**Kick-off: lit push button for game cabinets**

Cabinet, quiz desk and kiosk builders need a large round push button that lights up on the game's command. They buy on price, so this is a cheap product. Plan for 200,000 a year, all colours together.

**The cabinet**
- Panels are 1 to 13 mm thick, with a 24.5 mm hole and two 3.6 mm holes 37.7 mm apart, centred on it. The button must not turn in the panel.
- Room: 70 mm across, 17 mm in front of the panel's face and 60 mm behind it, before the harness is plugged in.
- The harness has 6.3 mm receptacles for the light and 4.8 mm ones for the switch (IEC 61210). They take up to 80 N and 40 N to push on or pull off.
- The light has a 12 V supply, 30 mA at most, separate from the switch circuit.

**The player**
- A coloured face at least 45 mm across, with 2.5 to 4 mm of travel.
- The contact closes while the button is held, at 2 to 5 N, wherever the face is pressed. Every full press must register.
- Players slap it. A 200 N blow must end in the panel, not in the switch.
- One million presses, indoors. No sealing is needed.

**The operator**
- The light source is changed by hand from behind, with the button left in the panel.
- The face comes off with a tool to take a paper legend, but stays on when a fingernail lifts one edge with 20 N.
- Include a pair of clip leads, so that the light can be tried on a bench supply before wiring.

Freight is charged by weight: stay under 60 g without the leads.

Processes and suppliers are open.

# The design

## What a 24.5 mm hole leaves us

The barrel that passes the panel gets an M24 × 2 thread and a 24 mm neck. Under the thread's 21.5 mm root, a wall of 1.2 to 1.4 mm leaves a bore of 18.7 mm at its narrowest. Light, plunger and return spring must share it.

The barrel's length follows from the panel: 13 mm of panel and an 11 mm nut, then room for the plunger's hooks and for whatever closes the end. It is 30.5 mm long, threaded to about 26.5 mm.

The load cases are a 200 N slap, a light press at the rim, about 24 mm off the axis, and the harness pulls of 80 N and 40 N.

## Light on the axis, switch across the end

| Option | Result |
|---|---|
| Ring of LEDs on a board under the face | Most even light, but a board for a 45 mm face cannot come out through an 18.7 mm bore. |
| Wedge lamp on the axis, miniature switch standing on end behind it | 33.4 + 27.8 = 61.2 mm deep, over the 60 mm limit before its end terminal is counted. |
| Wedge lamp on the axis, switch lying across the end | 33.4 + 15.9 + 3.2 mm to the lower terminal = 52.5 mm. Chosen. |

The lamp is a standard 12 V T10 wedge type with its own resistor: 0.24 W / 12 V = 20 mA. It stands inside the spring and the plunger's hollow hub, and lights a diffuser under the lens. The switch pin therefore sits 9.1 mm off the axis, under one of the plunger's two legs.

## A press at the rim

An off-centre press tilts the plunger. The hub alone would be guided over 11 mm of bore. Two shells carry it on to 21 mm, and with 0.18 mm of radial play the tilt is 2 × 0.18 / 21, about 1°.

The spring has 0.6 mm wire, 4 active coils and a mean diameter of 13 mm, so its rate is 70,000 × 0.6⁴ / (8 × 13³ × 4) = 0.129 N/mm. Compressed by 7 mm at rest, it gives 0.90 N. The switch trips after 2.3 mm of travel: 0.9 mm free, 0.2 mm of play in the holder and 1.2 mm of pin. The finger force at the centre is 0.90 + 0.129 × 2.3 + 1 N for the switch = 2.2 N. On a desk, face up, the lens, diffuser and plunger weigh about 17 g and take 0.17 N off that, which leaves about 2.0 N.

At the rim farthest from the pin, a full press moves the pin an estimated 1.75 mm, so the switch trips after 3.2 − 1.75 + 1.2 = 2.65 mm. With a high friction coefficient of 0.21, the guides take 2 × 0.21 × 24 / 21 = 48% of the finger's force, and the pin's offset adds 0.2 N. The finger then needs (0.129 × 9.65 + 1 + 0.2) / 0.52 = 4.7 N. A spring of 0.7 mm wire, compressed by 5.5 mm at rest, would ask for about 6.2 N there, over the limit of 5 N.

## Stopping a slap before the switch does

If the switch ended the stroke, its pin would take the blow. Instead the plunger's dish lands on a collar in the housing after 3.2 mm. With the holder square, the pin has then moved 2.3 mm of its 2.6 mm. The lens's skirt is still 0.2 mm above the housing floor, and lands there when the dish bends.

If the dish carried all 200 N, its bending stress at the collar would be 6 × 200 × 12.3 / (2π × 11.3 × 2.3²) = 39 MPa. Acetal yields at about 65 MPa.

At rest, the two hooked legs hold the plunger in notches in the barrel, which also stop it turning.

## A face that a tool removes and a fingernail does not

Glue would rule out legends. A stiff snap that presses 0.2 mm into the skirt, to stop rattle, would push it towards a bezel only 0.25 mm away. So four barbs on the dish's rim catch a bead in the skirt, and a slot behind each leaves a 1 mm strip as its spring. The barbs reach 0.44 mm past the bead on 55° flanks.

## Opening the back by hand

Screws need a tool. A straight snap would release in the same direction as the 80 N harness pull. A twist lock releases across that pull: the holder turns 36° onto two tabs in the barrel, past 0.15 mm detent ribs.

With the lugs seated, the holder's flange stands 0.2 mm off the barrel's end, so that moulding scatter does not keep it from turning home. The price is a holder that rocks slightly, which takes about 0.2 mm from the pin's travel.

## The lamp tabs

Each contact is one 0.8 mm strip: a 6.3 mm tab, a latched shank and two leaves that grip a lamp wire. The tab is set out by 2.5 mm to make room for the receptacle. At 80 N the bend sees 80 × 2.5 / (6.35 × 0.8² / 6) = 295 MPa, plus 16 MPa direct. Half-hard brass yields at about 360 MPa.

## Materials and processes

A zinc housing would weigh over 80 g (12.5 cm³ × 6.6 g/cm³), so the large pieces are plastic. The volume pays for moulds and a progressive die.

| Piece | Material | Process | What it asks of the shape |
|---|---|---|---|
| Housing | ABS | Injection moulded, two slides for the thread | Draft both ways in the bore; gaps in the spring seat over the tabs |
| Plunger | Acetal | Injection moulded, two narrow slides for the hooks | Tapered legs, drafted slots |
| Lens | Polycarbonate | Injection moulded, polished | A bead of 0.24 mm that strips off the core |
| Diffuser | Polycarbonate sheet | Steel-rule die | A plain disc |
| Return spring | Stainless steel 304 | Coiled | Closed ends |
| Nut | PA6 | Moulded, thread then cut on a lathe | A relief at the thread's end |
| Holder | PA6 | Injection moulded, slides for the core and the socket's mouth | Posts, latch nubs and windows open one way |
| Lamp contact, 2 off | Brass C260, nickel plated | Progressive die, tumbled, plated | Bend radius of one thickness |

Cutting the nut's thread keeps its mould simple, but adds an operation that an unscrewing core would save.

Lamp, microswitch (5 A, 250 V) and two insulated clip leads are bought.

## Order of assembly

1. Lay the diffuser in the plunger's dish and snap the lens over it.
2. Drop the spring into the housing, then push the plunger in until its hooks spring out.
3. Run the nut on, flange first.
4. Push the contacts into the holder. Then slide the switch onto its peg and swing it home, where it keeps the contact latches from opening. Add the lamp.
5. Twist the holder into the barrel.
6. Clip on the leads to test the lamp. Test the switch with a meter, pressing at the rim farthest from the pin.

To install the button, remove holder and nut, pass the barrel through the panel, and refit them.

## Check against the brief

| Target | Verdict |
|---|---|
| 70 mm across, 17 mm in front, 60 mm behind | Met: 60.8, 15.2 and 52.5 mm |
| Face at least 45 mm | Met: 51.9 mm |
| Travel 2.5 to 4 mm | Met: 3.2 mm |
| Trips at 2 to 5 N anywhere | To be tested. 2.2 N at the centre, but only about 2.0 N face up on a desk, with nothing left for scatter; estimated 3.6 N at the rim, and 4.7 N there with high friction. Whether so weak a spring always returns the plunger, and scatter keeps the centre above 2 N and the rim below 5 N, is to be tested. First the spring must press harder, to lift the centre clear of 2 N, and the guides need a slicker pairing, such as acetal with PTFE, to keep the rim under 5 N; the new forces have to be worked out |
| Every full press registers | Missed in the worst case. The pin moves an estimated 1.75 mm on a far-rim press and needs 1.2 mm; a late switch in a short stack may not trip. Before release the leg must be shorter and press the pin through a spring leaf that reaches further down, and also takes up a slap's surplus travel; its stiffness and room have to be worked out |
| 200 N slap ends in the panel | To be tested. The pin's reserve is 0.3 mm with the holder square; adverse sizes can use it up, and the holder's wing then takes load |
| One million presses | To be tested. Spring shear is only 8 × 1.32 × 13 / (π × 0.6³) = 202 MPa; the switch's rated life is not known yet, and must be had from its maker |
| Panel 1 to 13 mm, no turning | Met: full nut engagement at 13 mm, a 0.8 mm relief in the nut for the 0.5 mm of neck that a 1 mm panel leaves, and two 3.3 mm pins |
| 12 V, 30 mA, separate circuits | Met: 20 mA |
| Receptacle sizes; 80 N and 40 N | Sizes met. The brass holds by calculation; nylon latches, peg and post, and the twist lock's tabs, are to be tested |
| Light changed by hand from behind | No tool needed: twist lock and plug-in lamp. Whether fingers can turn the lock past its detent and pull the lamp is to be tested |
| Face holds at 20 N, comes off with a tool | To be tested; estimated 30 N at worst. A paper legend has 0.2 mm of room over the diffuser |
| Clip leads | Met: two, rated 2 A for the lamp's 20 mA |
| Under 60 g | About 50 g, estimated; to be weighed |
| Cheap | Not costed; needs prices for tools, pieces and assembly at 200,000 a year |

The model does not yet have the stronger return spring, the slicker guides, the shorter leg and its spring leaf, or a wider cup for the lens. Beside the barbs the lens's gap to the bezel may close to about 0.18 mm at full stroke, and the plunger's 0.15 mm of side play there can take most of that. Moulding scatter can take the rest, and the lens would then rub, so the housing's cup must be widened.

Trade-offs I accept:
- The shallow dish gives a bright centre about half the lens wide, not an even glow.
- The bezel's foot is 3.8 mm thick, so it cools slowly and may sink.
- Repeated prising will wear the barbs' strips, so legends are for occasional changes.

design.py (build123d, millimetres) builds the pieces and their assembly, and ends with product, the parts list, where each made piece names the folder of its shop programs. Its other words: bodies: what moves as one, the first standing still; joins: how the copies of a body hold; joints: a tree, each at 0 in the pose drawn; flexible: thin and springy; stops: copies that meet at the end of a range; followers: pushed along until they touch; springs: their two ends; cables: drawn only; order: each copy with the way it comes from, and how far; show: about six seconds of the product at work; stands: false if it is held, hung or bolted down; mounted: what a wall, door or bench holds; part_of: the larger machine; yearly: how many are made in a year; spec: the ratings, loads, sizes and flows of such a product; turn: leaves its place by turning; lead: screwed in along its way.

FILE: design.py
"""Lit arcade push button, 60 mm. Pieces are drawn about the button's axis: z = 0 is the panel's face, +z the lens, x the switch's length."""

from math import cos, radians, sin, tan

from build123d import *


DRAFT = 0.6
SLOPE = tan(radians(DRAFT))
STROKE, PLAY, LEAD_IN = 3.2, 0.2, 0.8
UP = (Align.CENTER, Align.CENTER, Align.MIN)
DOWN = (Align.CENTER, Align.CENTER, Align.MAX)

# Housing
BEZEL_R, BEZEL_TOP_R, BEZEL_H, CUP_R = 30.4, 27.65, 10, 26.2
FLOOR, STOP_R, STOP_Z = 2, 11.3, 4.2  # collar that ends the stroke
PIN_D, PIN_L, PIN_SPAN = 3.3, 3.7, 37.7  # locating pins
END_Z, NECK_R, NECK_Z = -30.5, 12, -1.5
PITCH, CREST_R, ROOT_R, CREST_W = 2, 11.85, 10.75, 0.3  # M24 x 2, with the play taken off the barrel
THREAD_Z, THREAD_TURNS = -26.5, 13
BORE_R = 9.35
LEDGE_Z, LEDGE_T, LEDGE_R, SEAT_R, SEAT_H = -21, 1.5, 6, 7, 0.5  # spring seat
NOTCH_Z, NOTCH_W, NOTCH_FLARE = -27.7, 5, 0.5
TAB_Z, TAB_T, TAB_W, TAB_R = -24.8, 2.2, 3.2, 7.45  # bayonet tabs

# Lens and diffuser
LENS_R, LENS_TOP, CROWN = 25.95, 15.2, 1.2
LENS_WALL, LENS_BORE_R = 2, 24.5
SKIRT_Z = FLOOR + STROKE + PLAY  # under a blow the dish bends, and the skirt lands on the floor
BEAD = 0.24  # all round inside the skirt, as deep as PC strips off a core
FLANK = 55  # of bead and barbs, from the axis: the lens comes off with a tool, but not with a fingernail
DIFFUSER_R, DIFFUSER_T = 23, 1
RIM_Z = LENS_TOP - CROWN - LENS_WALL
DIFFUSER_Z = RIM_Z - DIFFUSER_T - PLAY

# Plunger
DISH_R, DISH_WALL, DISH_RISE = 24.1, 2.3, 0.2
DISH_Z = STOP_Z + STROKE
HUB_R, HUB_Z, HUB_WALL, HUB_HOLE_R = 9.48, -7, 1.6, 5.6
GUIDE_Z, GUIDE_IN_R, GUIDE_GAP = -17, 7.2, 7.4  # two shells that carry the hub on past the legs' roots
LEG_R, LEG_OUT_R, LEG_W, HOOK_R, HOOK_H = 7.6, 9.15, 4.4, 10.15, 2  # the tips stop short of the switch pin's full travel
VENT_D, VENT_SPAN = 3, 36  # holes to push the lens off by
BARBS, BARB_W, BARB_H, BARB_PRELOAD = 4, 5, 2, 0.2  # they snap over the lens's bead, and are drawn free, pressing into its skirt
RELIEF_R, RELIEF_W, RELIEF_ARC = 22.5, 1.2, 50  # a slot behind each barb makes the rim its spring, so that the skirt stays round
BARB_R, BARB_AT = LENS_BORE_R + BARB_PRELOAD, 180 / BARBS
EDGE_Z, TIP_Z = DISH_Z + DISH_RISE, NOTCH_Z - HOOK_H
BARB_Z = EDGE_Z + (BARB_R - DISH_R) / tan(radians(FLANK))

# Return spring
SPRING_D, SPRING_WIRE, SPRING_COILS, SPRING_FREE = 13.6, 0.6, 4, 21
SPRING_L = HUB_Z - LEDGE_Z

# Nut
NUT_H, NUT_R = 11, 14.6
NUT_BORE_R, NUT_MINOR_R = 12.1, 11  # M24 x 2
NUT_FLANGE_R, NUT_FLANGE_T, RIB_R, RIB_W, RIBS = 16.5, 2.4, 15.4, 4.2, 6
TEETH, TOOTH_H, TOOTH_L = 36, 0.4, 2.8
NUT_ROOT_W, NUT_RELIEF = 0.25, 0.8  # the thread runs through from a relief for the barrel's neck; cut, in place of an unscrewing core
NUT_Z = -15.8  # the flange's face, with the nut run back
NUT_THREAD_Z = -NUT_H - PITCH  # where the groove's helix starts
NUT_TURN = 360 * (NUT_Z + NUT_THREAD_Z - THREAD_Z) / PITCH

# Microswitch: miniature type, holes 3.1 at 22.2 x 10.3 (DIN 41635 A), tabs 4.8 x 0.5 (IEC 61210)
SWITCH_L, SWITCH_W, SWITCH_H, SWITCH_Z, COVER_T = 27.8, 10.3, 15.9, -33.4, 2
SWITCH_HOLE_D = 3.1
PEG_X, PEG_Z, POST_X, POST_Z = 11.1, SWITCH_Z - 2.8, -11.1, SWITCH_Z - 13.1
BUTTON_X, BUTTON_L, BUTTON_W, BUTTON_H, BUTTON_TRAVEL = -9.1, 2.8, 4.2, 2.8, 2.6
TERMINAL_T, TERMINAL_W, TERMINAL_ROOT_W, TERMINAL_L = 0.5, 4.75, 6.6, 6.3
OPEN_Z, OPEN_TIP_X, COMMON_X, COMMON_Z, COMMON_TIP_X = -46, 23.7, 2, -52.5, 12

# Lamp: T10, base W2.1 x 9.5d (IEC 60061)
LAMP_Z, LAMP_D, LAMP_L, WEDGE_W, WEDGE_T, WEDGE_L, WEDGE_NOSE = -12.5, 10, 12, 9.5, 2.1, 7, 0.8
GRIP_Z, GRIP_DEPTH, GRIP_L = -3.7, 0.35, 1.8  # the retaining groove across each face of the wedge
LEAD_D, LEAD_Y, LED_D, LED_H = 0.4, 2.7, 5, 4.5

# Lamp contact: tab 6.3 x 0.8 (IEC 61210)
STRIP_T, BEND_R = 0.8, 0.8
MID_R = BEND_R + STRIP_T / 2
BLADE_W, BLADE_Y, BLADE_Z, BLADE_CHAMFER, BLADE_HOLE_D, BLADE_HOLE_UP = 6.35, 10.3, -49.7, 1, 2, 4
SHANK_Y, JOG_Z, JOG_ANGLE = 7.8, -39.7, 60
WAIST_W, BLADE_TOP = 4.8, -41.9  # the waist runs from the blade's shoulders to the middle of the jog, where the bending is half
SHANK_W, SHANK_Z, SHANK_TOP = 8, -38.8, -32
EYE_W, EYE_H, EYE_TOP = 2.8, 2.2, -34.7  # the holder's latch snaps into it
YOKE_X, YOKE_Z, YOKE_TOP = 2.5, -31.1, -28.3  # the U that carries both leaves
LEAF_W, LEAF_ANGLE, LEAF_FLARE, JAW_X = 2.4, 25, 2.2, 0.9  # the leaves are drawn free, 0.3 into the lamp's wires
HEEL_Z = SWITCH_Z + 0.1  # the leaves' heels stand over the switch, which backs the latch up
NECK_W = 2 * (YOKE_X - MID_R)
BUMP_X, BUMP_Z = JAW_X + BEND_R + STRIP_T - MID_R / cos(radians(LEAF_ANGLE)), LAMP_Z + GRIP_Z
TAB_PATH = [(-SHANK_Y, YOKE_TOP), (-SHANK_Y, JOG_Z), (-BLADE_Y, JOG_Z - (BLADE_Y - SHANK_Y) / tan(radians(JOG_ANGLE))), (-BLADE_Y, BLADE_Z)]
YOKE_PATH = [(0, -SHANK_Y), (YOKE_X, -SHANK_Y), (YOKE_X, LEAF_W / 2 - LEAD_Y)]
LEAF_PATH = [(YOKE_X, HEEL_Z), (YOKE_X, BUMP_Z - (YOKE_X - BUMP_X) / tan(radians(LEAF_ANGLE))), (BUMP_X, BUMP_Z),
             (BUMP_X + LEAF_FLARE * sin(radians(LEAF_ANGLE)), BUMP_Z + LEAF_FLARE * cos(radians(LEAF_ANGLE)))]

# Holder
SOCKET_R, SOCKET_BORE_R, SOCKET_CHAMFER, SEAT_T = 5.8, 5, 0.4, 1.1
SLOT_T, SLOT_W, WIRE_SLOT_T = 2.5, 9.8, 3.3  # takes a W2.1 x 9.5d wedge by its edges, and passes its wires
LEAF_ROOM_T, LEAF_ROOM_W = 7, 2 * LEAD_Y + LEAF_W + 0.3
COLLAR_R, COLLAR_Z, LAND_R = 7.2, -22.9, 9.25
LOCK_ROOM = 0.2  # between the flange and the barrel's end, with the lugs on the tabs
FLANGE_Z, LAND_Z = END_Z - LOCK_ROOM, TAB_Z - TAB_T - LOCK_ROOM - PLAY
LAND_W, TWIST = 8, 36
LUG_RAMP = 0.4  # leads the lugs onto the tabs
DETENT, DETENT_R, DETENT_AT = 0.15, 1.5, 18  # a round rib: its height over the tab's tip, its place in degrees
HOLDER_W, FLANGE_W, FLANGE_R = 10.4, 13, 10.7
CHEEK_Y, CHEEK_OUT, CHEEK_Z = SWITCH_W / 2 + 0.1, 9.3, -38.8
RAIL_W, RAIL_Z = 2, -44  # the far cheek runs on in two rails
CHANNEL_W, GROOVE_W, GROOVE_T = 2 * YOKE_X + STRIP_T + 0.3, SHANK_W + 0.2, STRIP_T + 0.1  # room for the contacts
LATCH_T, NUB_H = 1.9, 0.6  # a tongue in each cheek, whose nub snaps into the contact's eye; the switch then keeps it from opening
LATCH_W, LATCH_Y, LATCH_Z = 2 * YOKE_X - STRIP_T - 0.3, SHANK_Y - GROOVE_T / 2, EYE_TOP - EYE_H
WING_T, WING_Z = LATCH_Y - CHEEK_Y, -34.2
WING_ROOT = [(7.6, WING_Z), (FLANGE_W / 2, SWITCH_Z), (4, SWITCH_Z)]  # a gusset ties each wing to the flange
LONG_WING = [(-13.9, WING_Z), (-13.9, -49.3), (-7.4, -49.3), (-4, CHEEK_Z + 2.5), *[(-x, z) for x, z in WING_ROOT[::-1]]]
SHORT_WING = [(4, CHEEK_Z + 1.5), (7.8, -44.3), (13.2, -44.3), (13.2, WING_Z), *WING_ROOT]
POST_D, PEG_L, POST_L, POST_RAMP = 3, 5.5, 1.6, 35  # the switch goes on the peg, and swings home over the ramped post

# Crocodile leads
CLIP_L, CLIP_W, CLIP_H, NOSE_W, BITE = 24.5, 3.6, 5.2, 3, 0.05
BOOT_WALL, WIRE_D = 0.5, 1.8
BOOT = [(4.1, 4.6), (3.7, 10), (4, 16), (4.5, 21.5), (4.1, 25.5), (2.7, 28), (2.4, 29.5), (2.3, 31)]
RED_CLIP = Pos(1.3, -BLADE_Y, -42.6) * Rot(0, 198, 0)
BLACK_CLIP = Pos(-0.5, BLADE_Y, -46) * Rot(0, 211, 0) * Rot(12, 0, 0)
RED_RUN = [([-88, 10, 15], [-0.7, 0.6, -0.3]), ([-130, 47, WIRE_D / 2], [-0.75, 0.65, 0])]
BLACK_RUN = [([-88, 28, 11], [-0.7, 0.65, -0.25]), ([-120, 57, WIRE_D / 2], [-0.75, 0.65, 0])]

TILT, ROLL = 18.1, 306
POSE = Pos(0, 0, BEZEL_R * cos(radians(TILT))) * Rot(0, 90 - TILT, 0) * Rot(0, 0, ROLL)


def corners(sketch, height):
    return sketch.vertices().filter_by_position(Axis.Y, height - 0.01, height + 0.01)


def funnel(width, z, mouth_z, flare):
    """The outline of a slot that runs from z to mouth_z, and opens there by flare on each side."""
    side = [(width / 2, z), (width / 2, mouth_z + (flare if z > mouth_z else -flare)), (width / 2 + flare, mouth_z)]
    outline = side + [(-x, z) for x, z in side[::-1]]
    return outline if z < mouth_z else outline[::-1]


def helical(section, z):
    """A section (r, z) swept along one turn of the M24 x 2 helix that starts at +x, at height z."""
    face = Plane.XZ * Pos(0, z) * Face(Wire.make_polygon(section))
    return Solid.sweep(face, Wire([Edge.make_helix(PITCH, PITCH, ROOT_R, center=(0, 0, z))]), is_frenet=True)


def ridge(crest_r, foot_r, crest_w):
    """The section of a 60 degree thread."""
    foot = crest_w / 2 + abs(foot_r - crest_r) * tan(radians(30))
    return [(crest_r, -crest_w / 2), (foot_r, -foot), (foot_r, foot), (crest_r, crest_w / 2)]


def make_housing():
    one_turn = helical(ridge(CREST_R, ROOT_R - 0.1, CREST_W), THREAD_Z)
    ledge_under, tab_under, in_wall = LEDGE_Z - LEDGE_T, TAB_Z - TAB_T, (BORE_R + ROOT_R) / 2
    with BuildPart() as housing:
        with BuildSketch(Plane.XZ) as section:
            Polygon((BORE_R, ledge_under), (BORE_R + (ledge_under - END_Z) * SLOPE, END_Z), (ROOT_R, END_Z), (ROOT_R, NECK_Z),
                    (NECK_R - 0.05, NECK_Z), (NECK_R, 0), (BEZEL_R, 0), (BEZEL_R - 0.02, 0.7), (BEZEL_TOP_R, BEZEL_H),
                    (CUP_R + 0.15, BEZEL_H), (CUP_R, FLOOR), (STOP_R + 0.2, FLOOR), (STOP_R, STOP_Z),
                    (BORE_R + (STOP_Z - ledge_under) * SLOPE, STOP_Z), align=None)
            fillet(corners(section, BEZEL_H).sort_by(Axis.X)[-1], 0.8)
            fillet(corners(section, FLOOR), CUP_R - LENS_R)
            fillet(corners(section, STOP_Z).sort_by(Axis.X)[0], 0.6)
        revolve(axis=Axis.Z)
        # Spring seat in four segments: the gaps pass the legs, and the cores of the tabs
        with BuildPart():
            with BuildSketch(Plane.XZ):
                Polygon((LEDGE_R + LEAD_IN, ledge_under), (in_wall, ledge_under), (in_wall, LEDGE_Z + SEAT_H), (SEAT_R + 0.2, LEDGE_Z + SEAT_H),
                        (SEAT_R, LEDGE_Z), (LEDGE_R, LEDGE_Z), (LEDGE_R, ledge_under + LEAD_IN), align=None)
            revolve(axis=Axis.Z)
            with BuildSketch(Plane.YZ):
                Polygon(*funnel(NOTCH_W, ledge_under, LEDGE_Z + SEAT_H, LEAD_IN), align=None)
            extrude(amount=ROOT_R, both=True, mode=Mode.SUBTRACT)
            Box(TAB_W, BEZEL_R, -2 * END_Z, mode=Mode.SUBTRACT)
        # Tabs for the holder's twist lock
        with BuildPart():
            with BuildSketch(Plane.XZ):
                Polygon((TAB_R, tab_under), (in_wall, tab_under), (in_wall, ledge_under), (BORE_R, ledge_under),
                        (BORE_R - 0.05, TAB_Z), (TAB_R, TAB_Z), align=None)
            revolve(axis=Axis.Z)
            Box(TAB_W, BEZEL_R, -2 * END_Z, mode=Mode.INTERSECT)
        # Notches for the plunger's hooks, flared to lead them back in
        with BuildSketch(Plane.YZ):
            Polygon(*funnel(NOTCH_W, NOTCH_Z, END_Z, NOTCH_FLARE), align=None)
        extrude(amount=CREST_R, both=True, mode=Mode.SUBTRACT)
        with GridLocations(PIN_SPAN, 0, 2, 1):
            Cone(PIN_D / 2 - 0.1, PIN_D / 2, PIN_L, align=DOWN)
        fillet(housing.edges().filter_by_position(Axis.Z, -PIN_L - 0.01, -PIN_L + 0.01).filter_by(GeomType.CIRCLE), 0.6)
        with Locations([(0, 0, turn * PITCH) for turn in range(THREAD_TURNS)]):
            add(one_turn)
    return housing.part


def make_lens():
    edge, seat = (LENS_R - 0.15, LENS_TOP - CROWN), (DIFFUSER_R - 0.4, RIM_Z)
    flank_z, crest_z = (BARB_Z - depth / tan(radians(FLANK)) for depth in (BARB_PRELOAD, BARB_PRELOAD + BEAD))
    bead = [(LENS_BORE_R + 0.2, SKIRT_Z), (LENS_BORE_R - BEAD, crest_z - 0.3), (LENS_BORE_R - BEAD, crest_z), (LENS_BORE_R, flank_z)]
    with BuildPart() as lens:
        with BuildSketch(Plane.XZ) as section:
            with BuildLine():
                TangentArc((0, LENS_TOP), edge, tangent=(1, 0))
                Polyline(edge, (LENS_R, SKIRT_Z), *bead, (LENS_BORE_R - 0.1, RIM_Z), seat)
                TangentArc((0, LENS_TOP - LENS_WALL), seat, tangent=(1, 0))
                Line((0, LENS_TOP - LENS_WALL), (0, LENS_TOP))
            make_face()
            fillet(corners(section, LENS_TOP - CROWN), 0.8)
            fillet(corners(section, RIM_Z).sort_by(Axis.X)[-1], 0.2)
            fillet(corners(section, flank_z), 0.3)
        revolve(axis=Axis.Z)
    return lens.part


def make_diffuser():
    with BuildPart() as diffuser:
        Cylinder(DIFFUSER_R, DIFFUSER_T, align=UP)
    return diffuser.part


def leg_band():
    """The tapered slab, across the plunger, in which both legs lie."""
    top = DISH_Z + DISH_WALL
    half = LEG_W / 2 + (top - TIP_Z) * SLOPE
    outline = Face(Wire.make_polygon([(-LEG_W / 2, TIP_Z), (LEG_W / 2, TIP_Z), (half, top), (-half, top)]))
    return Solid.extrude(Plane.YZ.offset(-2 * DISH_R) * outline, (4 * DISH_R, 0, 0))


def make_plunger():
    outside = lambda z: HUB_R - (DISH_Z - z) * SLOPE
    floor_z, top_z, inside_r = HUB_Z + HUB_WALL, DISH_Z + DISH_WALL, HUB_R - HUB_WALL
    with BuildPart() as plunger:
        # Legs, each with a hook and its lead-in
        with BuildSketch(Plane.XZ):
            Polygon((LEG_R, TIP_Z), (HOOK_R - 0.8, TIP_Z), (HOOK_R, NOTCH_Z - 0.5), (HOOK_R, NOTCH_Z), (LEG_OUT_R, NOTCH_Z),
                    (outside(HUB_Z), HUB_Z), (LEG_R - (HUB_Z - TIP_Z) * SLOPE, HUB_Z), align=None)
        revolve(axis=Axis.Z)
        add(leg_band(), mode=Mode.INTERSECT)
        # Guide shells, which keep a press at the rim from tilting it and centre the spring
        with BuildPart():
            with BuildSketch(Plane.XZ):
                Polygon((GUIDE_IN_R + 0.4, GUIDE_Z), (outside(GUIDE_Z), GUIDE_Z), (outside(HUB_Z), HUB_Z), (GUIDE_IN_R, HUB_Z), align=None)
            revolve(axis=Axis.Z)
            with BuildSketch(Plane.YZ), Locations((0, GUIDE_Z)):
                Trapezoid(GUIDE_GAP, HUB_Z - GUIDE_Z, 89, align=(Align.CENTER, Align.MIN))
            extrude(amount=HUB_R, both=True, mode=Mode.SUBTRACT)
        # Dish and hub
        with BuildSketch(Plane.XZ) as section:
            Polygon((HUB_HOLE_R, HUB_Z), (outside(HUB_Z), HUB_Z), (HUB_R, DISH_Z), (STOP_R, DISH_Z), (DISH_R - 0.05, EDGE_Z), (DISH_R, BARB_Z),
                    (DISH_R - 0.1, RIM_Z), (DIFFUSER_R + PLAY + 0.05, RIM_Z), (DIFFUSER_R + PLAY, DIFFUSER_Z), (DIFFUSER_R - 0.8, DIFFUSER_Z),
                    (DIFFUSER_R - 0.9, top_z + DISH_RISE), (inside_r, top_z), (inside_r - (top_z - floor_z) * SLOPE, floor_z), (HUB_HOLE_R, floor_z), align=None)
            fillet(corners(section, top_z), 2)
            fillet(corners(section, top_z + DISH_RISE), 0.6)
            fillet(corners(section, DISH_Z).sort_by(Axis.X)[0], 0.5)
            fillet(corners(section, floor_z).sort_by(Axis.X)[-1], 0.6)
        revolve(axis=Axis.Z)
        # Barbs that hold the lens, and the slots that let them spring
        with BuildPart():
            with BuildSketch(Plane.XZ):
                Polygon((DISH_R - 0.5, EDGE_Z), (DISH_R, EDGE_Z), (BARB_R, BARB_Z), (BARB_R - 0.02, BARB_Z + 0.3),
                        (DISH_R - 0.2, BARB_Z + BARB_H), (DISH_R - 0.5, BARB_Z + BARB_H), align=None)
            revolve(axis=Axis.Z)
            with PolarLocations(DISH_R, BARBS, start_angle=BARB_AT):
                Box(BARB_W, BARB_W, 2 * RIM_Z, mode=Mode.INTERSECT)
        with BuildSketch(Plane.XY.offset(BARB_Z)), PolarLocations(0, BARBS, start_angle=BARB_AT):
            SlotArc(Edge.make_circle(RELIEF_R, start_angle=-RELIEF_ARC / 2, end_angle=RELIEF_ARC / 2), RELIEF_W)
        extrude(amount=RIM_Z - BARB_Z, both=True, taper=-DRAFT, mode=Mode.SUBTRACT)
        with Locations((0, 0, DISH_Z)), GridLocations(0, VENT_SPAN, 1, 2):
            Hole(VENT_D / 2)
    return plunger.part


def make_spring():
    with BuildPart() as spring:
        Cylinder(SPRING_D / 2, SPRING_L, align=UP)
        Hole(SPRING_D / 2 - SPRING_WIRE)
    return spring.part


def nut_blank():
    mouth_r = NUT_BORE_R + 0.2
    with BuildPart() as rib:
        with BuildSketch(Plane.XY.offset(-NUT_FLANGE_T)):
            RectangleRounded(RIB_W, RIB_W, 1.3)
        extrude(amount=NUT_FLANGE_T - NUT_H + 0.3, taper=1)
        fillet(rib.edges().group_by(Axis.Z)[0], 1)
    with BuildPart() as tooth:
        with BuildSketch(Plane.YZ):
            Trapezoid(1.4, TOOTH_H, 45, align=(Align.CENTER, Align.MIN))
        extrude(amount=TOOTH_L)
    with BuildPart() as nut:
        Cone(NUT_R - 0.15, NUT_R, NUT_H, align=DOWN)
        fillet(nut.edges().sort_by(Axis.Z)[0], 1)
        Cylinder(NUT_FLANGE_R, NUT_FLANGE_T, align=DOWN)
        fillet(nut.edges().filter_by(GeomType.CIRCLE).group_by(Axis.Z)[-2].sort_by(SortBy.RADIUS)[0], 0.6)
        with PolarLocations(RIB_R - RIB_W / 2, RIBS):
            add(rib.part)
        with PolarLocations(NUT_FLANGE_R - TOOTH_L - 0.2, TEETH):
            add(tooth.part)
        with BuildSketch(Plane.XZ):
            Polygon((0, -NUT_H), (mouth_r, -NUT_H), (NUT_MINOR_R, LEAD_IN - NUT_H), (NUT_MINOR_R + 0.08, -NUT_RELIEF - LEAD_IN),
                    (mouth_r, -NUT_RELIEF), (mouth_r + 0.05, 0), (0, 0), align=None)
        revolve(axis=Axis.Z, mode=Mode.SUBTRACT)
    return nut.part

def make_nut():
    groove = helical(ridge(NUT_BORE_R, NUT_MINOR_R - 0.1, NUT_ROOT_W), NUT_THREAD_Z)
    with BuildPart() as nut:
        add(nut_blank())
        with Locations([(0, 0, turn * PITCH) for turn in range(NUT_H // PITCH + 2)]):
            add(groove, mode=Mode.SUBTRACT)
    return nut.part


def wedge_slot():
    """The socket's mouth, which leads the lamp's wedge and its wires in."""
    with BuildPart() as slot:
        for thickness, width, flare in ((SLOT_T, SLOT_W, 0.35), (WIRE_SLOT_T, LEAF_ROOM_W, 0.6)):
            with BuildSketch(Plane.XZ):
                Polygon(*funnel(thickness, LAMP_Z - SEAT_T, LAMP_Z, flare), align=None)
            extrude(amount=width / 2, both=True)
    return slot.part

def holder_room():
    """The room under the socket's mouth: it guides the wedge, takes both contacts, and is open behind."""
    top, depth = LAMP_Z - SEAT_T, LAMP_Z - SEAT_T - SWITCH_Z
    with BuildPart() as latch:
        with BuildSketch(Plane.XY.offset(YOKE_TOP)), Locations((0, LATCH_Y - LATCH_T / 2)):
            RectangleRounded(LATCH_W, LATCH_T, BEND_R - 0.1)
        extrude(amount=LATCH_Z - YOKE_TOP, taper=DRAFT)
        with BuildSketch(Plane.YZ):
            Polygon((LATCH_Y - 0.3, LATCH_Z), (LATCH_Y, LATCH_Z), (LATCH_Y + NUB_H, EYE_TOP - 0.4), (LATCH_Y + NUB_H, EYE_TOP - 0.1),
                    (LATCH_Y - 0.3, EYE_TOP - 0.1), align=None)
        extrude(amount=EYE_W / 2 - 0.1, both=True)
        mirror(about=Plane.XZ)
    with BuildPart() as room:
        with BuildSketch(Plane.XY.offset(top)):
            Rectangle(LEAF_ROOM_T, LEAF_ROOM_W)
        extrude(amount=-depth, taper=-DRAFT)
        with Locations((0, 0, top)):
            Cone(SOCKET_BORE_R + depth * SLOPE, SOCKET_BORE_R, depth, align=DOWN, mode=Mode.INTERSECT)
        with BuildSketch(Plane.XY.offset(top)):
            Rectangle(SLOT_T, SLOT_W)
        extrude(amount=-depth, taper=-DRAFT)
        with Locations((0, 0, TAB_Z)):
            Cone(CHEEK_Y + 0.1, CHEEK_Y, TAB_Z - SWITCH_Z, align=DOWN)
        with BuildSketch(Plane.XY.offset(YOKE_TOP)):
            RectangleRounded(CHANNEL_W, 2 * SHANK_Y + GROOVE_T, BEND_R)
        extrude(amount=CHEEK_Z - YOKE_TOP, taper=-DRAFT)
        with Locations((0, 0, SHANK_TOP)), GridLocations(0, 2 * SHANK_Y, 1, 2):
            Box(GROOVE_W, GROOVE_T, SHANK_TOP - CHEEK_Z, align=DOWN)
        add(latch.part, mode=Mode.SUBTRACT)
    return room.part


def make_holder():
    stop_x = TAB_W / 2 + 0.1
    swing = Vector(POST_Z - PEG_Z, 0, PEG_X - POST_X).normalized()
    with BuildPart() as holder:
        # Flange that stops at the barrel's end, and the land that centres it
        for radius, width, top in ((FLANGE_R, FLANGE_W, FLANGE_Z), (LAND_R, LAND_W, LAND_Z)):
            with BuildSketch(Plane.XY.offset(SWITCH_Z)):
                Circle(radius)
                Rectangle(width, 2 * radius, mode=Mode.INTERSECT)
            extrude(amount=top - SWITCH_Z)
        # Twist lock: a ramped lug and an end stop make each L-shaped channel, and a rib is its detent
        with BuildPart() as lock:
            with BuildSketch(Plane.XZ):
                Polygon((-TAB_W / 2, COLLAR_Z), (-TAB_W / 2, TAB_Z + LUG_RAMP), (0, TAB_Z), (stop_x, TAB_Z), (stop_x, LAND_Z),
                        (stop_x + 1.5, LAND_Z), (stop_x + 1.5, COLLAR_Z), align=None)
            extrude(amount=-LAND_R)
            with BuildSketch(Plane.XZ):
                Polygon((0, LAND_Z), (LAND_R, LAND_Z), (LAND_R, COLLAR_Z - LEAD_IN), (LAND_R - LEAD_IN, COLLAR_Z), (0, COLLAR_Z), align=None)
            revolve(axis=Axis.Z, mode=Mode.INTERSECT)
            with BuildPart() as rib:
                with Locations((0, 0, LAND_Z)), PolarLocations(TAB_R + DETENT - DETENT_R, 1, start_angle=90 + DETENT_AT):
                    Cylinder(DETENT_R, TAB_Z - LAND_Z, align=UP)
                chamfer(rib.edges().sort_by(Axis.Z)[-1], LUG_RAMP)
            add(lock.part.rotate(Axis.Z, 180))
        # Collar and lamp socket
        with BuildSketch(Plane.XZ) as section:
            Polygon((0, SWITCH_Z), (COLLAR_R, SWITCH_Z), (COLLAR_R, COLLAR_Z - 0.3), (SOCKET_R, COLLAR_Z), (SOCKET_R, LAMP_Z), (0, LAMP_Z), align=None)
            chamfer(corners(section, LAMP_Z).sort_by(Axis.X)[-1], SOCKET_CHAMFER)
        revolve(axis=Axis.Z)
        # Cheeks, and the far one's rails with their lead-in
        with Locations((0, 0, SWITCH_Z)), GridLocations(0, CHEEK_Y + CHEEK_OUT, 1, 2):
            Box(HOLDER_W, CHEEK_OUT - CHEEK_Y, SWITCH_Z - CHEEK_Z, align=DOWN)
        with BuildSketch(Plane.YZ.offset(HOLDER_W / 2 - RAIL_W), Plane.YZ.offset(-HOLDER_W / 2)):
            Polygon((CHEEK_Y, CHEEK_Z), (CHEEK_Y, RAIL_Z + 2 * LEAD_IN), (CHEEK_Y + LEAD_IN, RAIL_Z), (LATCH_Y, RAIL_Z), (LATCH_Y, CHEEK_Z), align=None)
        extrude(amount=RAIL_W)
        # Wings: a peg on the short one, and a ramped post on the long one, which bends aside
        with BuildSketch(Plane.XZ.offset(CHEEK_Y)) as wings:
            Polygon(*LONG_WING, align=None)
            Polygon(*SHORT_WING, align=None)
            fillet([v for v in wings.vertices() if abs(v.X) > COLLAR_R], 0.6)
        extrude(amount=WING_T)
        with Locations(Plane((PEG_X, -CHEEK_Y, PEG_Z), z_dir=(0, 1, 0))):
            Cone(POST_D / 2, POST_D / 2 - PEG_L * SLOPE, PEG_L, align=UP)
        chamfer(holder.edges(Select.LAST).filter_by(GeomType.CIRCLE).sort_by(Axis.Y)[-1], 0.4)
        with BuildPart():
            with Locations(Plane((POST_X, -CHEEK_Y, POST_Z), z_dir=(0, 1, 0))):
                Cylinder(POST_D / 2, POST_L, align=UP)
            split(bisect_by=Plane(Vector(POST_X, POST_L - CHEEK_Y, POST_Z) + swing * 0.4, z_dir=swing * tan(radians(POST_RAMP)) - Vector(0, 1, 0)))
        # Room for lamp and contacts, and a window in each cheek over its latch
        add([holder_room(), wedge_slot()], mode=Mode.SUBTRACT)
        with Locations((0, 0, LATCH_Z)), GridLocations(0, 2 * SHANK_Y + GROOVE_T + FLANGE_W, 1, 2):
            Box(EYE_W, FLANGE_W + 0.2, YOKE_TOP - LATCH_Z, align=UP, mode=Mode.SUBTRACT)
    return holder.part


def bent_strip(plane, path, width):
    """Strip of that width, bent along a path in the plane and standing on it."""
    with BuildPart() as strip:
        with BuildSketch(plane):
            with BuildLine():
                FilletPolyline(*path, radius=MID_R)
            trace(line_width=STRIP_T)
        extrude(amount=width, dir=plane.z_dir)
    return strip.part


def make_contact():
    with BuildPart() as contact:
        # Blade, jog and shank
        add(bent_strip(Plane.YZ.offset(-SHANK_W / 2), TAB_PATH, SHANK_W))
        with BuildSketch(Plane.XZ) as outline:
            with Locations((0, BLADE_Z)):
                Rectangle(BLADE_W, SHANK_Z - BLADE_Z, align=(Align.CENTER, Align.MIN))
            chamfer(outline.vertices().group_by(Axis.Y)[0], BLADE_CHAMFER)
            with Locations((0, SHANK_Z)):
                Rectangle(SHANK_W, SHANK_TOP - SHANK_Z, align=(Align.CENTER, Align.MIN))
                Rectangle(NECK_W, YOKE_TOP - SHANK_Z, align=(Align.CENTER, Align.MIN))
            with Locations((0, BLADE_Z + BLADE_HOLE_UP)):
                Circle(BLADE_HOLE_D / 2, mode=Mode.SUBTRACT)
            with Locations((0, EYE_TOP - EYE_H / 2)):
                RectangleRounded(EYE_W, EYE_H, 0.1, mode=Mode.SUBTRACT)
        extrude(amount=2 * BLADE_Y, mode=Mode.INTERSECT)
        # Waist behind the blade's shoulders
        with BuildSketch(Plane.YZ.offset(WAIST_W / 2), Plane.YZ.offset(-WAIST_W / 2 - SHANK_W)):
            with Locations(Pos((Vector(TAB_PATH[1]) + Vector(TAB_PATH[2])) / 2) * Rot(0, 0, 90 - JOG_ANGLE)):
                Rectangle(BLADE_W, BLADE_W, align=(Align.MAX, Align.CENTER))
            with Locations((-BLADE_Y, BLADE_TOP)):
                Rectangle(2 * BLADE_W, BLADE_W, align=(Align.CENTER, Align.MAX), mode=Mode.SUBTRACT)
        extrude(amount=SHANK_W, mode=Mode.SUBTRACT)
        # Yoke and two leaves, whose bumps press the lamp's wire into the wedge's groove
        with BuildPart():
            add(bent_strip(Plane.XY.offset(YOKE_Z), YOKE_PATH, YOKE_TOP - YOKE_Z))
            add(bent_strip(Plane.XZ.offset(LEAD_Y - LEAF_W / 2), LEAF_PATH, LEAF_W))
            mirror(about=Plane.YZ)
    return contact.part


def wedge_outline(off):
    """The wedge seen on edge, with its two retaining grooves, or a line that far off it."""
    x = WEDGE_T / 2 + off
    side = [(x, 0), (x, GRIP_Z + GRIP_L / 2), (x - GRIP_DEPTH, GRIP_Z), (x, GRIP_Z - GRIP_L / 2), (x, -WEDGE_L - off)]
    return [(-x, z) for x, z in side] + side[::-1]


def make_lamp():
    with BuildPart() as lamp:
        with BuildSketch(Plane.XZ) as wedge:
            Polygon(*wedge_outline(0), align=None)
            fillet(corners(wedge, -WEDGE_L), WEDGE_NOSE)
        extrude(amount=WEDGE_W / 2, both=True)
        Cylinder(LAMP_D / 2, LAMP_L, align=UP)
    return lamp.part


def make_led():
    with BuildPart() as led:
        Cylinder(LED_D / 2, LED_H, align=UP)
        fillet(led.edges().sort_by(Axis.Z)[-1], LED_D / 2 - 0.1)
    return led.part


def make_lamp_lead():
    path = wedge_outline(LEAD_D / 2)
    with BuildPart() as lead:
        with BuildLine(Plane.XZ):
            FilletPolyline(*path, radius=WEDGE_NOSE + LEAD_D / 2)
        with BuildSketch(), Locations(path[0]):
            Circle(LEAD_D / 2)
        sweep()
    return lead.part


def switch_slab(y, thickness):
    with BuildPart() as slab:
        with BuildSketch(Plane.XZ.offset(-y)):
            with Locations((0, SWITCH_Z - SWITCH_H / 2)):
                RectangleRounded(SWITCH_L, SWITCH_H, 2)
            with Locations((PEG_X, PEG_Z), (POST_X, POST_Z)):
                Circle(SWITCH_HOLE_D / 2, mode=Mode.SUBTRACT)
        extrude(amount=-thickness)
    return slab.part


def make_switch_case():
    with BuildPart() as case:
        add(switch_slab(COVER_T - SWITCH_W / 2, SWITCH_W - COVER_T))
        with Locations((BUTTON_X, 0, SWITCH_Z)):
            Box(BUTTON_L + 0.2, BUTTON_W + 0.2, 2 * BUTTON_TRAVEL, align=DOWN, mode=Mode.SUBTRACT)
    return case.part


def make_switch_cover():
    return switch_slab(-SWITCH_W / 2, COVER_T)


def make_switch_pin():
    with BuildPart() as pin:
        with Locations((BUTTON_X, 0, SWITCH_Z - BUTTON_TRAVEL)):
            Box(BUTTON_L, BUTTON_W, BUTTON_TRAVEL + BUTTON_H, align=UP)
        fillet(pin.edges().group_by(Axis.Z)[-1].filter_by(Axis.Y), 1.2)
    return pin.part


def make_terminal(root_x, tip_x, z, riser=0.0):
    with BuildPart() as terminal:
        with BuildSketch(Plane.XY.offset(z)) as outline:
            with Locations((tip_x, 0)):
                Rectangle(TERMINAL_L, TERMINAL_W, align=(Align.MAX, Align.CENTER))
            chamfer(outline.vertices().group_by(Axis.X)[-1], 1)
            with Locations((root_x, 0)):
                Rectangle(tip_x - TERMINAL_L - root_x, TERMINAL_ROOT_W, align=(Align.MIN, Align.CENTER))
            with Locations((tip_x - 3.3, 0)):
                Circle(0.8, mode=Mode.SUBTRACT)
        extrude(amount=TERMINAL_T)
        if riser:
            with Locations((root_x + TERMINAL_T / 2, 0, z)):
                Box(TERMINAL_T, TERMINAL_ROOT_W, riser, align=UP)
    return terminal.part


def make_clip():
    """Two toothed jaws, which bite the blade; the nose is at z = 0."""
    grip = STRIP_T / 2 - BITE
    teeth = [(1.3 + k % 2 * 0.6, 2.4 + k) for k in range(8)]
    jaw = [(0, 14), (1.9, 13), *teeth[::-1], (1.7, 1.1), (grip, 0.7), (grip, 0.3), (2, 0), (2.4, 1), (CLIP_H / 2, 16), (CLIP_H / 2, 22), (WIRE_D, CLIP_L), (0, CLIP_L)]
    with BuildPart() as clip:
        with BuildSketch(Plane.YZ):
            Polygon(*jaw, align=None)
            mirror(about=Plane.YZ)
        extrude(amount=CLIP_W, both=True)
        with BuildSketch(Plane.XZ) as plan:
            Polygon((-NOSE_W / 2, 0), (NOSE_W / 2, 0), (CLIP_W / 2, 14), (CLIP_W / 2, CLIP_L), (-CLIP_W / 2, CLIP_L), (-CLIP_W / 2, 14), align=None)
            fillet(plan.vertices().group_by(Axis.Y)[0], 1.1)
        extrude(amount=CLIP_H, both=True, mode=Mode.INTERSECT)
    return clip.part


def make_boot():
    tail_r, tail_z = BOOT[-1]
    with BuildPart() as boot:
        with BuildSketch(Plane.XZ):
            with BuildLine():
                Spline(*BOOT)
                Polyline(BOOT[-1], (tail_r - 0.6, tail_z + 0.6), (WIRE_D / 2, tail_z + 0.6), (WIRE_D / 2, CLIP_L), (BOOT[4][0] - BOOT_WALL, CLIP_L))
                Spline((BOOT[4][0] - BOOT_WALL, CLIP_L), *[(r - BOOT_WALL, z) for r, z in BOOT[3::-1]])
                Line((BOOT[0][0] - BOOT_WALL, BOOT[0][1]), BOOT[0])
            make_face()
        revolve(axis=Axis.Z)
    return boot.part


def point(x, y, z, frame=Location()):
    return list((POSE * frame * Pos(x, y, z)).position)


def way(x, y, z, frame=Location()):
    return list(Vector(point(x, y, z, frame)) - Vector(point(0, 0, 0, frame)))


if __name__ == "__main__":
    contact, lamp_lead, clip, boot = make_contact(), make_lamp_lead(), make_clip(), make_boot()
    assembly = Compound(children=[
        POSE * make_housing(),  # Housing
        POSE * make_plunger(),  # Plunger
        POSE * Pos(0, 0, DIFFUSER_Z) * make_diffuser(),  # Diffuser
        POSE * make_lens(),  # Lens
        POSE * Pos(0, 0, LEDGE_Z) * make_spring(),  # Return spring
        POSE * Pos(0, 0, NUT_Z) * Rot(0, 0, NUT_TURN) * make_nut(),  # Nut
        POSE * make_holder(),  # Holder
        *[POSE * Rot(0, 0, a) * contact for a in (0, 180)],  # Lamp contact
        POSE * Pos(0, 0, LAMP_Z) * make_lamp(),  # Lamp base
        POSE * Pos(0, 0, LAMP_Z + LAMP_L) * make_led(),  # LED
        *[POSE * Pos(0, y, LAMP_Z) * lamp_lead for y in (-LEAD_Y, LEAD_Y)],  # Lamp lead
        POSE * make_switch_case(),  # Microswitch
        POSE * make_switch_cover(),  # Switch cover
        POSE * make_switch_pin(),  # Switch pin
        POSE * make_terminal(SWITCH_L / 2, OPEN_TIP_X, OPEN_Z),  # Open terminal
        POSE * make_terminal(COMMON_X, COMMON_TIP_X, COMMON_Z, SWITCH_Z - SWITCH_H - COMMON_Z),  # Common terminal
        *[POSE * place * clip for place in (RED_CLIP, BLACK_CLIP)],  # Crocodile clip
        POSE * RED_CLIP * boot,  # Red boot
        POSE * BLACK_CLIP * boot,  # Black boot
    ])

FRONT, BACK = way(0, 0, 1), way(0, 0, -1)
NUT_BACK, NUT_HOME = (360 * (z - NUT_Z) / PITCH for z in (SWITCH_Z + NUT_H, -TOOTH_H))  # against the switch, and against the bezel
LAMP = "T10 wedge LED lamp W2.1x9.5d, 12 V 0.24 W, with its resistor"
SWITCH = "miniature microswitch, normally open, 5 A 250 V, 1 N"
CLIP = "insulated crocodile clip of a test lead, 2 A"
LAMP_PARTS = ["Lamp base-1", "LED-1", "Lamp lead-1", "Lamp lead-2"]
SWITCH_PARTS = ["Microswitch-1", "Switch cover-1", "Switch pin-1", "Open terminal-1", "Common terminal-1"]

product = {
    "name": "Lit arcade push button, 60 mm",
    "yearly": 200000,
    "pieces": {
        "Housing": {"folder": "housing", "material": "ABS", "finish": "black plastic"},
        "Plunger": {"folder": "plunger", "material": "acetal (POM)", "finish": "white plastic"},
        "Diffuser": {"folder": "diffuser", "material": "PC", "finish": "translucent #f0dc00 plastic"},
        "Lens": {"folder": "lens", "material": "PC", "finish": "clear #f5d800"},
        "Return spring": {"folder": "return_spring", "material": "stainless steel 304", "finish": "stainless steel"},
        "Nut": {"folder": "nut", "material": "PA6", "finish": "black plastic"},
        "Holder": {"folder": "holder", "material": "PA6", "finish": "black plastic"},
        "Lamp contact": {"folder": "lamp_contact", "material": "brass C260", "finish": "nickel", "flexible": True},  # only its leaves spring
        "Lamp base": {"bought": LAMP, "material": "PA6", "finish": "white plastic", "grams": 1},
        "LED": {"bought": LAMP, "material": "acrylic", "finish": "clear"},
        "Lamp lead": {"bought": LAMP, "material": "copper", "finish": "tin"},
        "Microswitch": {"bought": SWITCH, "material": "PA6", "finish": "black plastic", "grams": 4.5},
        "Switch cover": {"bought": SWITCH, "material": "PA6", "finish": "#d02a38 plastic"},
        "Switch pin": {"bought": SWITCH, "material": "PA6", "finish": "#e8a020 plastic"},
        "Open terminal": {"bought": SWITCH, "material": "brass C260", "finish": "nickel"},
        "Common terminal": {"bought": SWITCH, "material": "brass C260", "finish": "nickel"},
        "Crocodile clip": {"bought": CLIP, "material": "steel DC01", "finish": "nickel", "grams": 1.2},
        "Red boot": {"bought": CLIP, "material": "TPE", "finish": "#d0142e plastic"},
        "Black boot": {"bought": CLIP, "material": "TPE", "finish": "black plastic"},
    },
    "bodies": {"housing": ["Housing-1"], "button": ["Plunger-1", "Diffuser-1", "Lens-1"], "switch pin": ["Switch pin-1"], "nut": ["Nut-1"]},
    "joins": [
        ["Lens-1", "Plunger-1", "snap"],
        ["Holder-1", "Housing-1", "snap"],  # a twist lock with a detent, undone by hand
        ["Switch cover-1", "Holder-1", "snap"],
        ["Plunger-1", "Housing-1", "snap"],  # the hooks snap into the notches, and then slide in them
        *[[f"Lamp contact-{k}", "Holder-1", "snap"] for k in (1, 2)],
        *[[f"Lamp contact-{k}", f"Lamp lead-{k}", "clamp"] for k in (1, 2)],
        *[[f"Crocodile clip-{k}", f"Lamp contact-{k}", "clamp"] for k in (1, 2)],
    ],
    "joints": [
        {"name": "press", "type": "slide", "on": "housing", "moves": "button", "at": point(0, 0, 0), "axis": BACK, "range": [0, STROKE]},
        {"name": "trip", "type": "slide", "on": "housing", "moves": "switch pin", "at": point(BUTTON_X, 0, SWITCH_Z), "axis": BACK, "range": [0, BUTTON_TRAVEL]},
        {"name": "nut", "type": "screw", "on": "housing", "moves": "nut", "at": point(0, 0, NUT_Z), "axis": FRONT, "pitch": PITCH,
         "range": [NUT_BACK, NUT_HOME]},  # with the holder out it runs on, off the barrel
    ],
    "stops": [
        {"joint": "press", "at": 0, "between": ["Plunger-1", "Housing-1"]},
        {"joint": "press", "at": STROKE, "between": ["Plunger-1", "Housing-1"]},
        {"joint": "nut", "at": NUT_BACK, "between": ["Nut-1", "Microswitch-1"]},
        {"joint": "nut", "at": NUT_HOME, "between": ["Nut-1", "Housing-1"]},
    ],
    "followers": [{"joint": "trip", "between": ["Switch pin-1", "Plunger-1"], "toward": -1}],
    "springs": [{"copy": "Return spring-1", "from": ["housing", point(0, 0, LEDGE_Z)], "to": ["button", point(0, 0, HUB_Z)]}],
    "cables": [  # both run on to a 12 V supply; the switch's two tabs are left for the cabinet's harness
        {"d": WIRE_D, "finish": finish, "through": [["housing", point(0, 0, z, clip), way(0, 0, 1, clip)] for z in (CLIP_L, BOOT[-1][1] + 1)]
                                                   + [["housing", at, heading] for at, heading in run]}
        for finish, clip, run in (("#d0142e plastic", RED_CLIP, RED_RUN), ("black plastic", BLACK_CLIP, BLACK_RUN))],

    "order": [
        {"put": ["Housing-1"]},
        {"put": ["Return spring-1"], "from": FRONT, "travel": 35},
        {"group": "button", "steps": [
            {"put": ["Plunger-1"]},
            {"put": ["Diffuser-1"], "from": FRONT, "travel": 10},
            {"put": ["Lens-1"], "from": FRONT, "travel": 12}]},
        {"put": ["@button"], "from": FRONT, "travel": 45},
        {"put": ["Nut-1"], "from": BACK, "travel": 18, "lead": PITCH, "at": point(0, 0, 0)},
        {"group": "holder", "steps": [
            {"put": ["Holder-1"]},
            {"put": ["Lamp contact-1", "Lamp contact-2"], "from": BACK, "travel": 35},
            {"put": SWITCH_PARTS, "turn": {"at": point(PEG_X, 0, PEG_Z), "axis": way(0, -1, 0), "angle": 90},
             "from": way(0, 1, 0), "travel": 20},
            {"put": LAMP_PARTS, "from": FRONT, "travel": 15}]},
        {"put": ["@holder"], "turn": {"at": point(0, 0, 0), "axis": BACK, "angle": TWIST}, "from": BACK, "travel": 36},
        {"put": ["Crocodile clip-1", "Red boot-1"], "from": way(0, 0, 1, RED_CLIP), "travel": 15},  # the jaws are squeezed open to go on
        {"put": ["Crocodile clip-2", "Black boot-1"], "from": way(0, 0, 1, BLACK_CLIP), "travel": 15},
    ],
    "show": [
        {"light": True, "seconds": 1},
        {"move": {"press": STROKE}, "seconds": 0.8}, {"move": {"press": 0}, "seconds": 0.8},
        {"move": {"press": STROKE}, "seconds": 0.8}, {"move": {"press": 0}, "seconds": 0.8},
        {"move": {"nut": 1440}, "seconds": 2},
    ],

    "spec": {"volts": 12, "watts": 0.24,
             "work": [{"drive": "press", "by": "finger", "out": "trip", "travel": SWITCH_Z + BUTTON_H - TIP_Z + STROKE, "newtons": 1}],
             "loads": [{"on": "Lens-1", "newtons": 200, "way": BACK, "at": point(0, 0, LENS_TOP)},  # a slap
                       *[{"on": "Lamp contact-1", "newtons": 80, "way": heading, "at": point(0, -BLADE_Y, BLADE_Z + BLADE_HOLE_UP)}
                         for heading in (FRONT, BACK)],  # a tight 6.3 receptacle pushed on and pulled off
                       {"on": "Open terminal-1", "newtons": 40, "way": way(1, 0, 0), "at": point(OPEN_TIP_X - TERMINAL_L, 0, OPEN_Z)}]},  # a 4.8 receptacle pulled off
    "stands": False,  # in use it is clamped in a panel
    "mounted": ["Housing-1"],
    "part_of": "arcade cabinet",
}
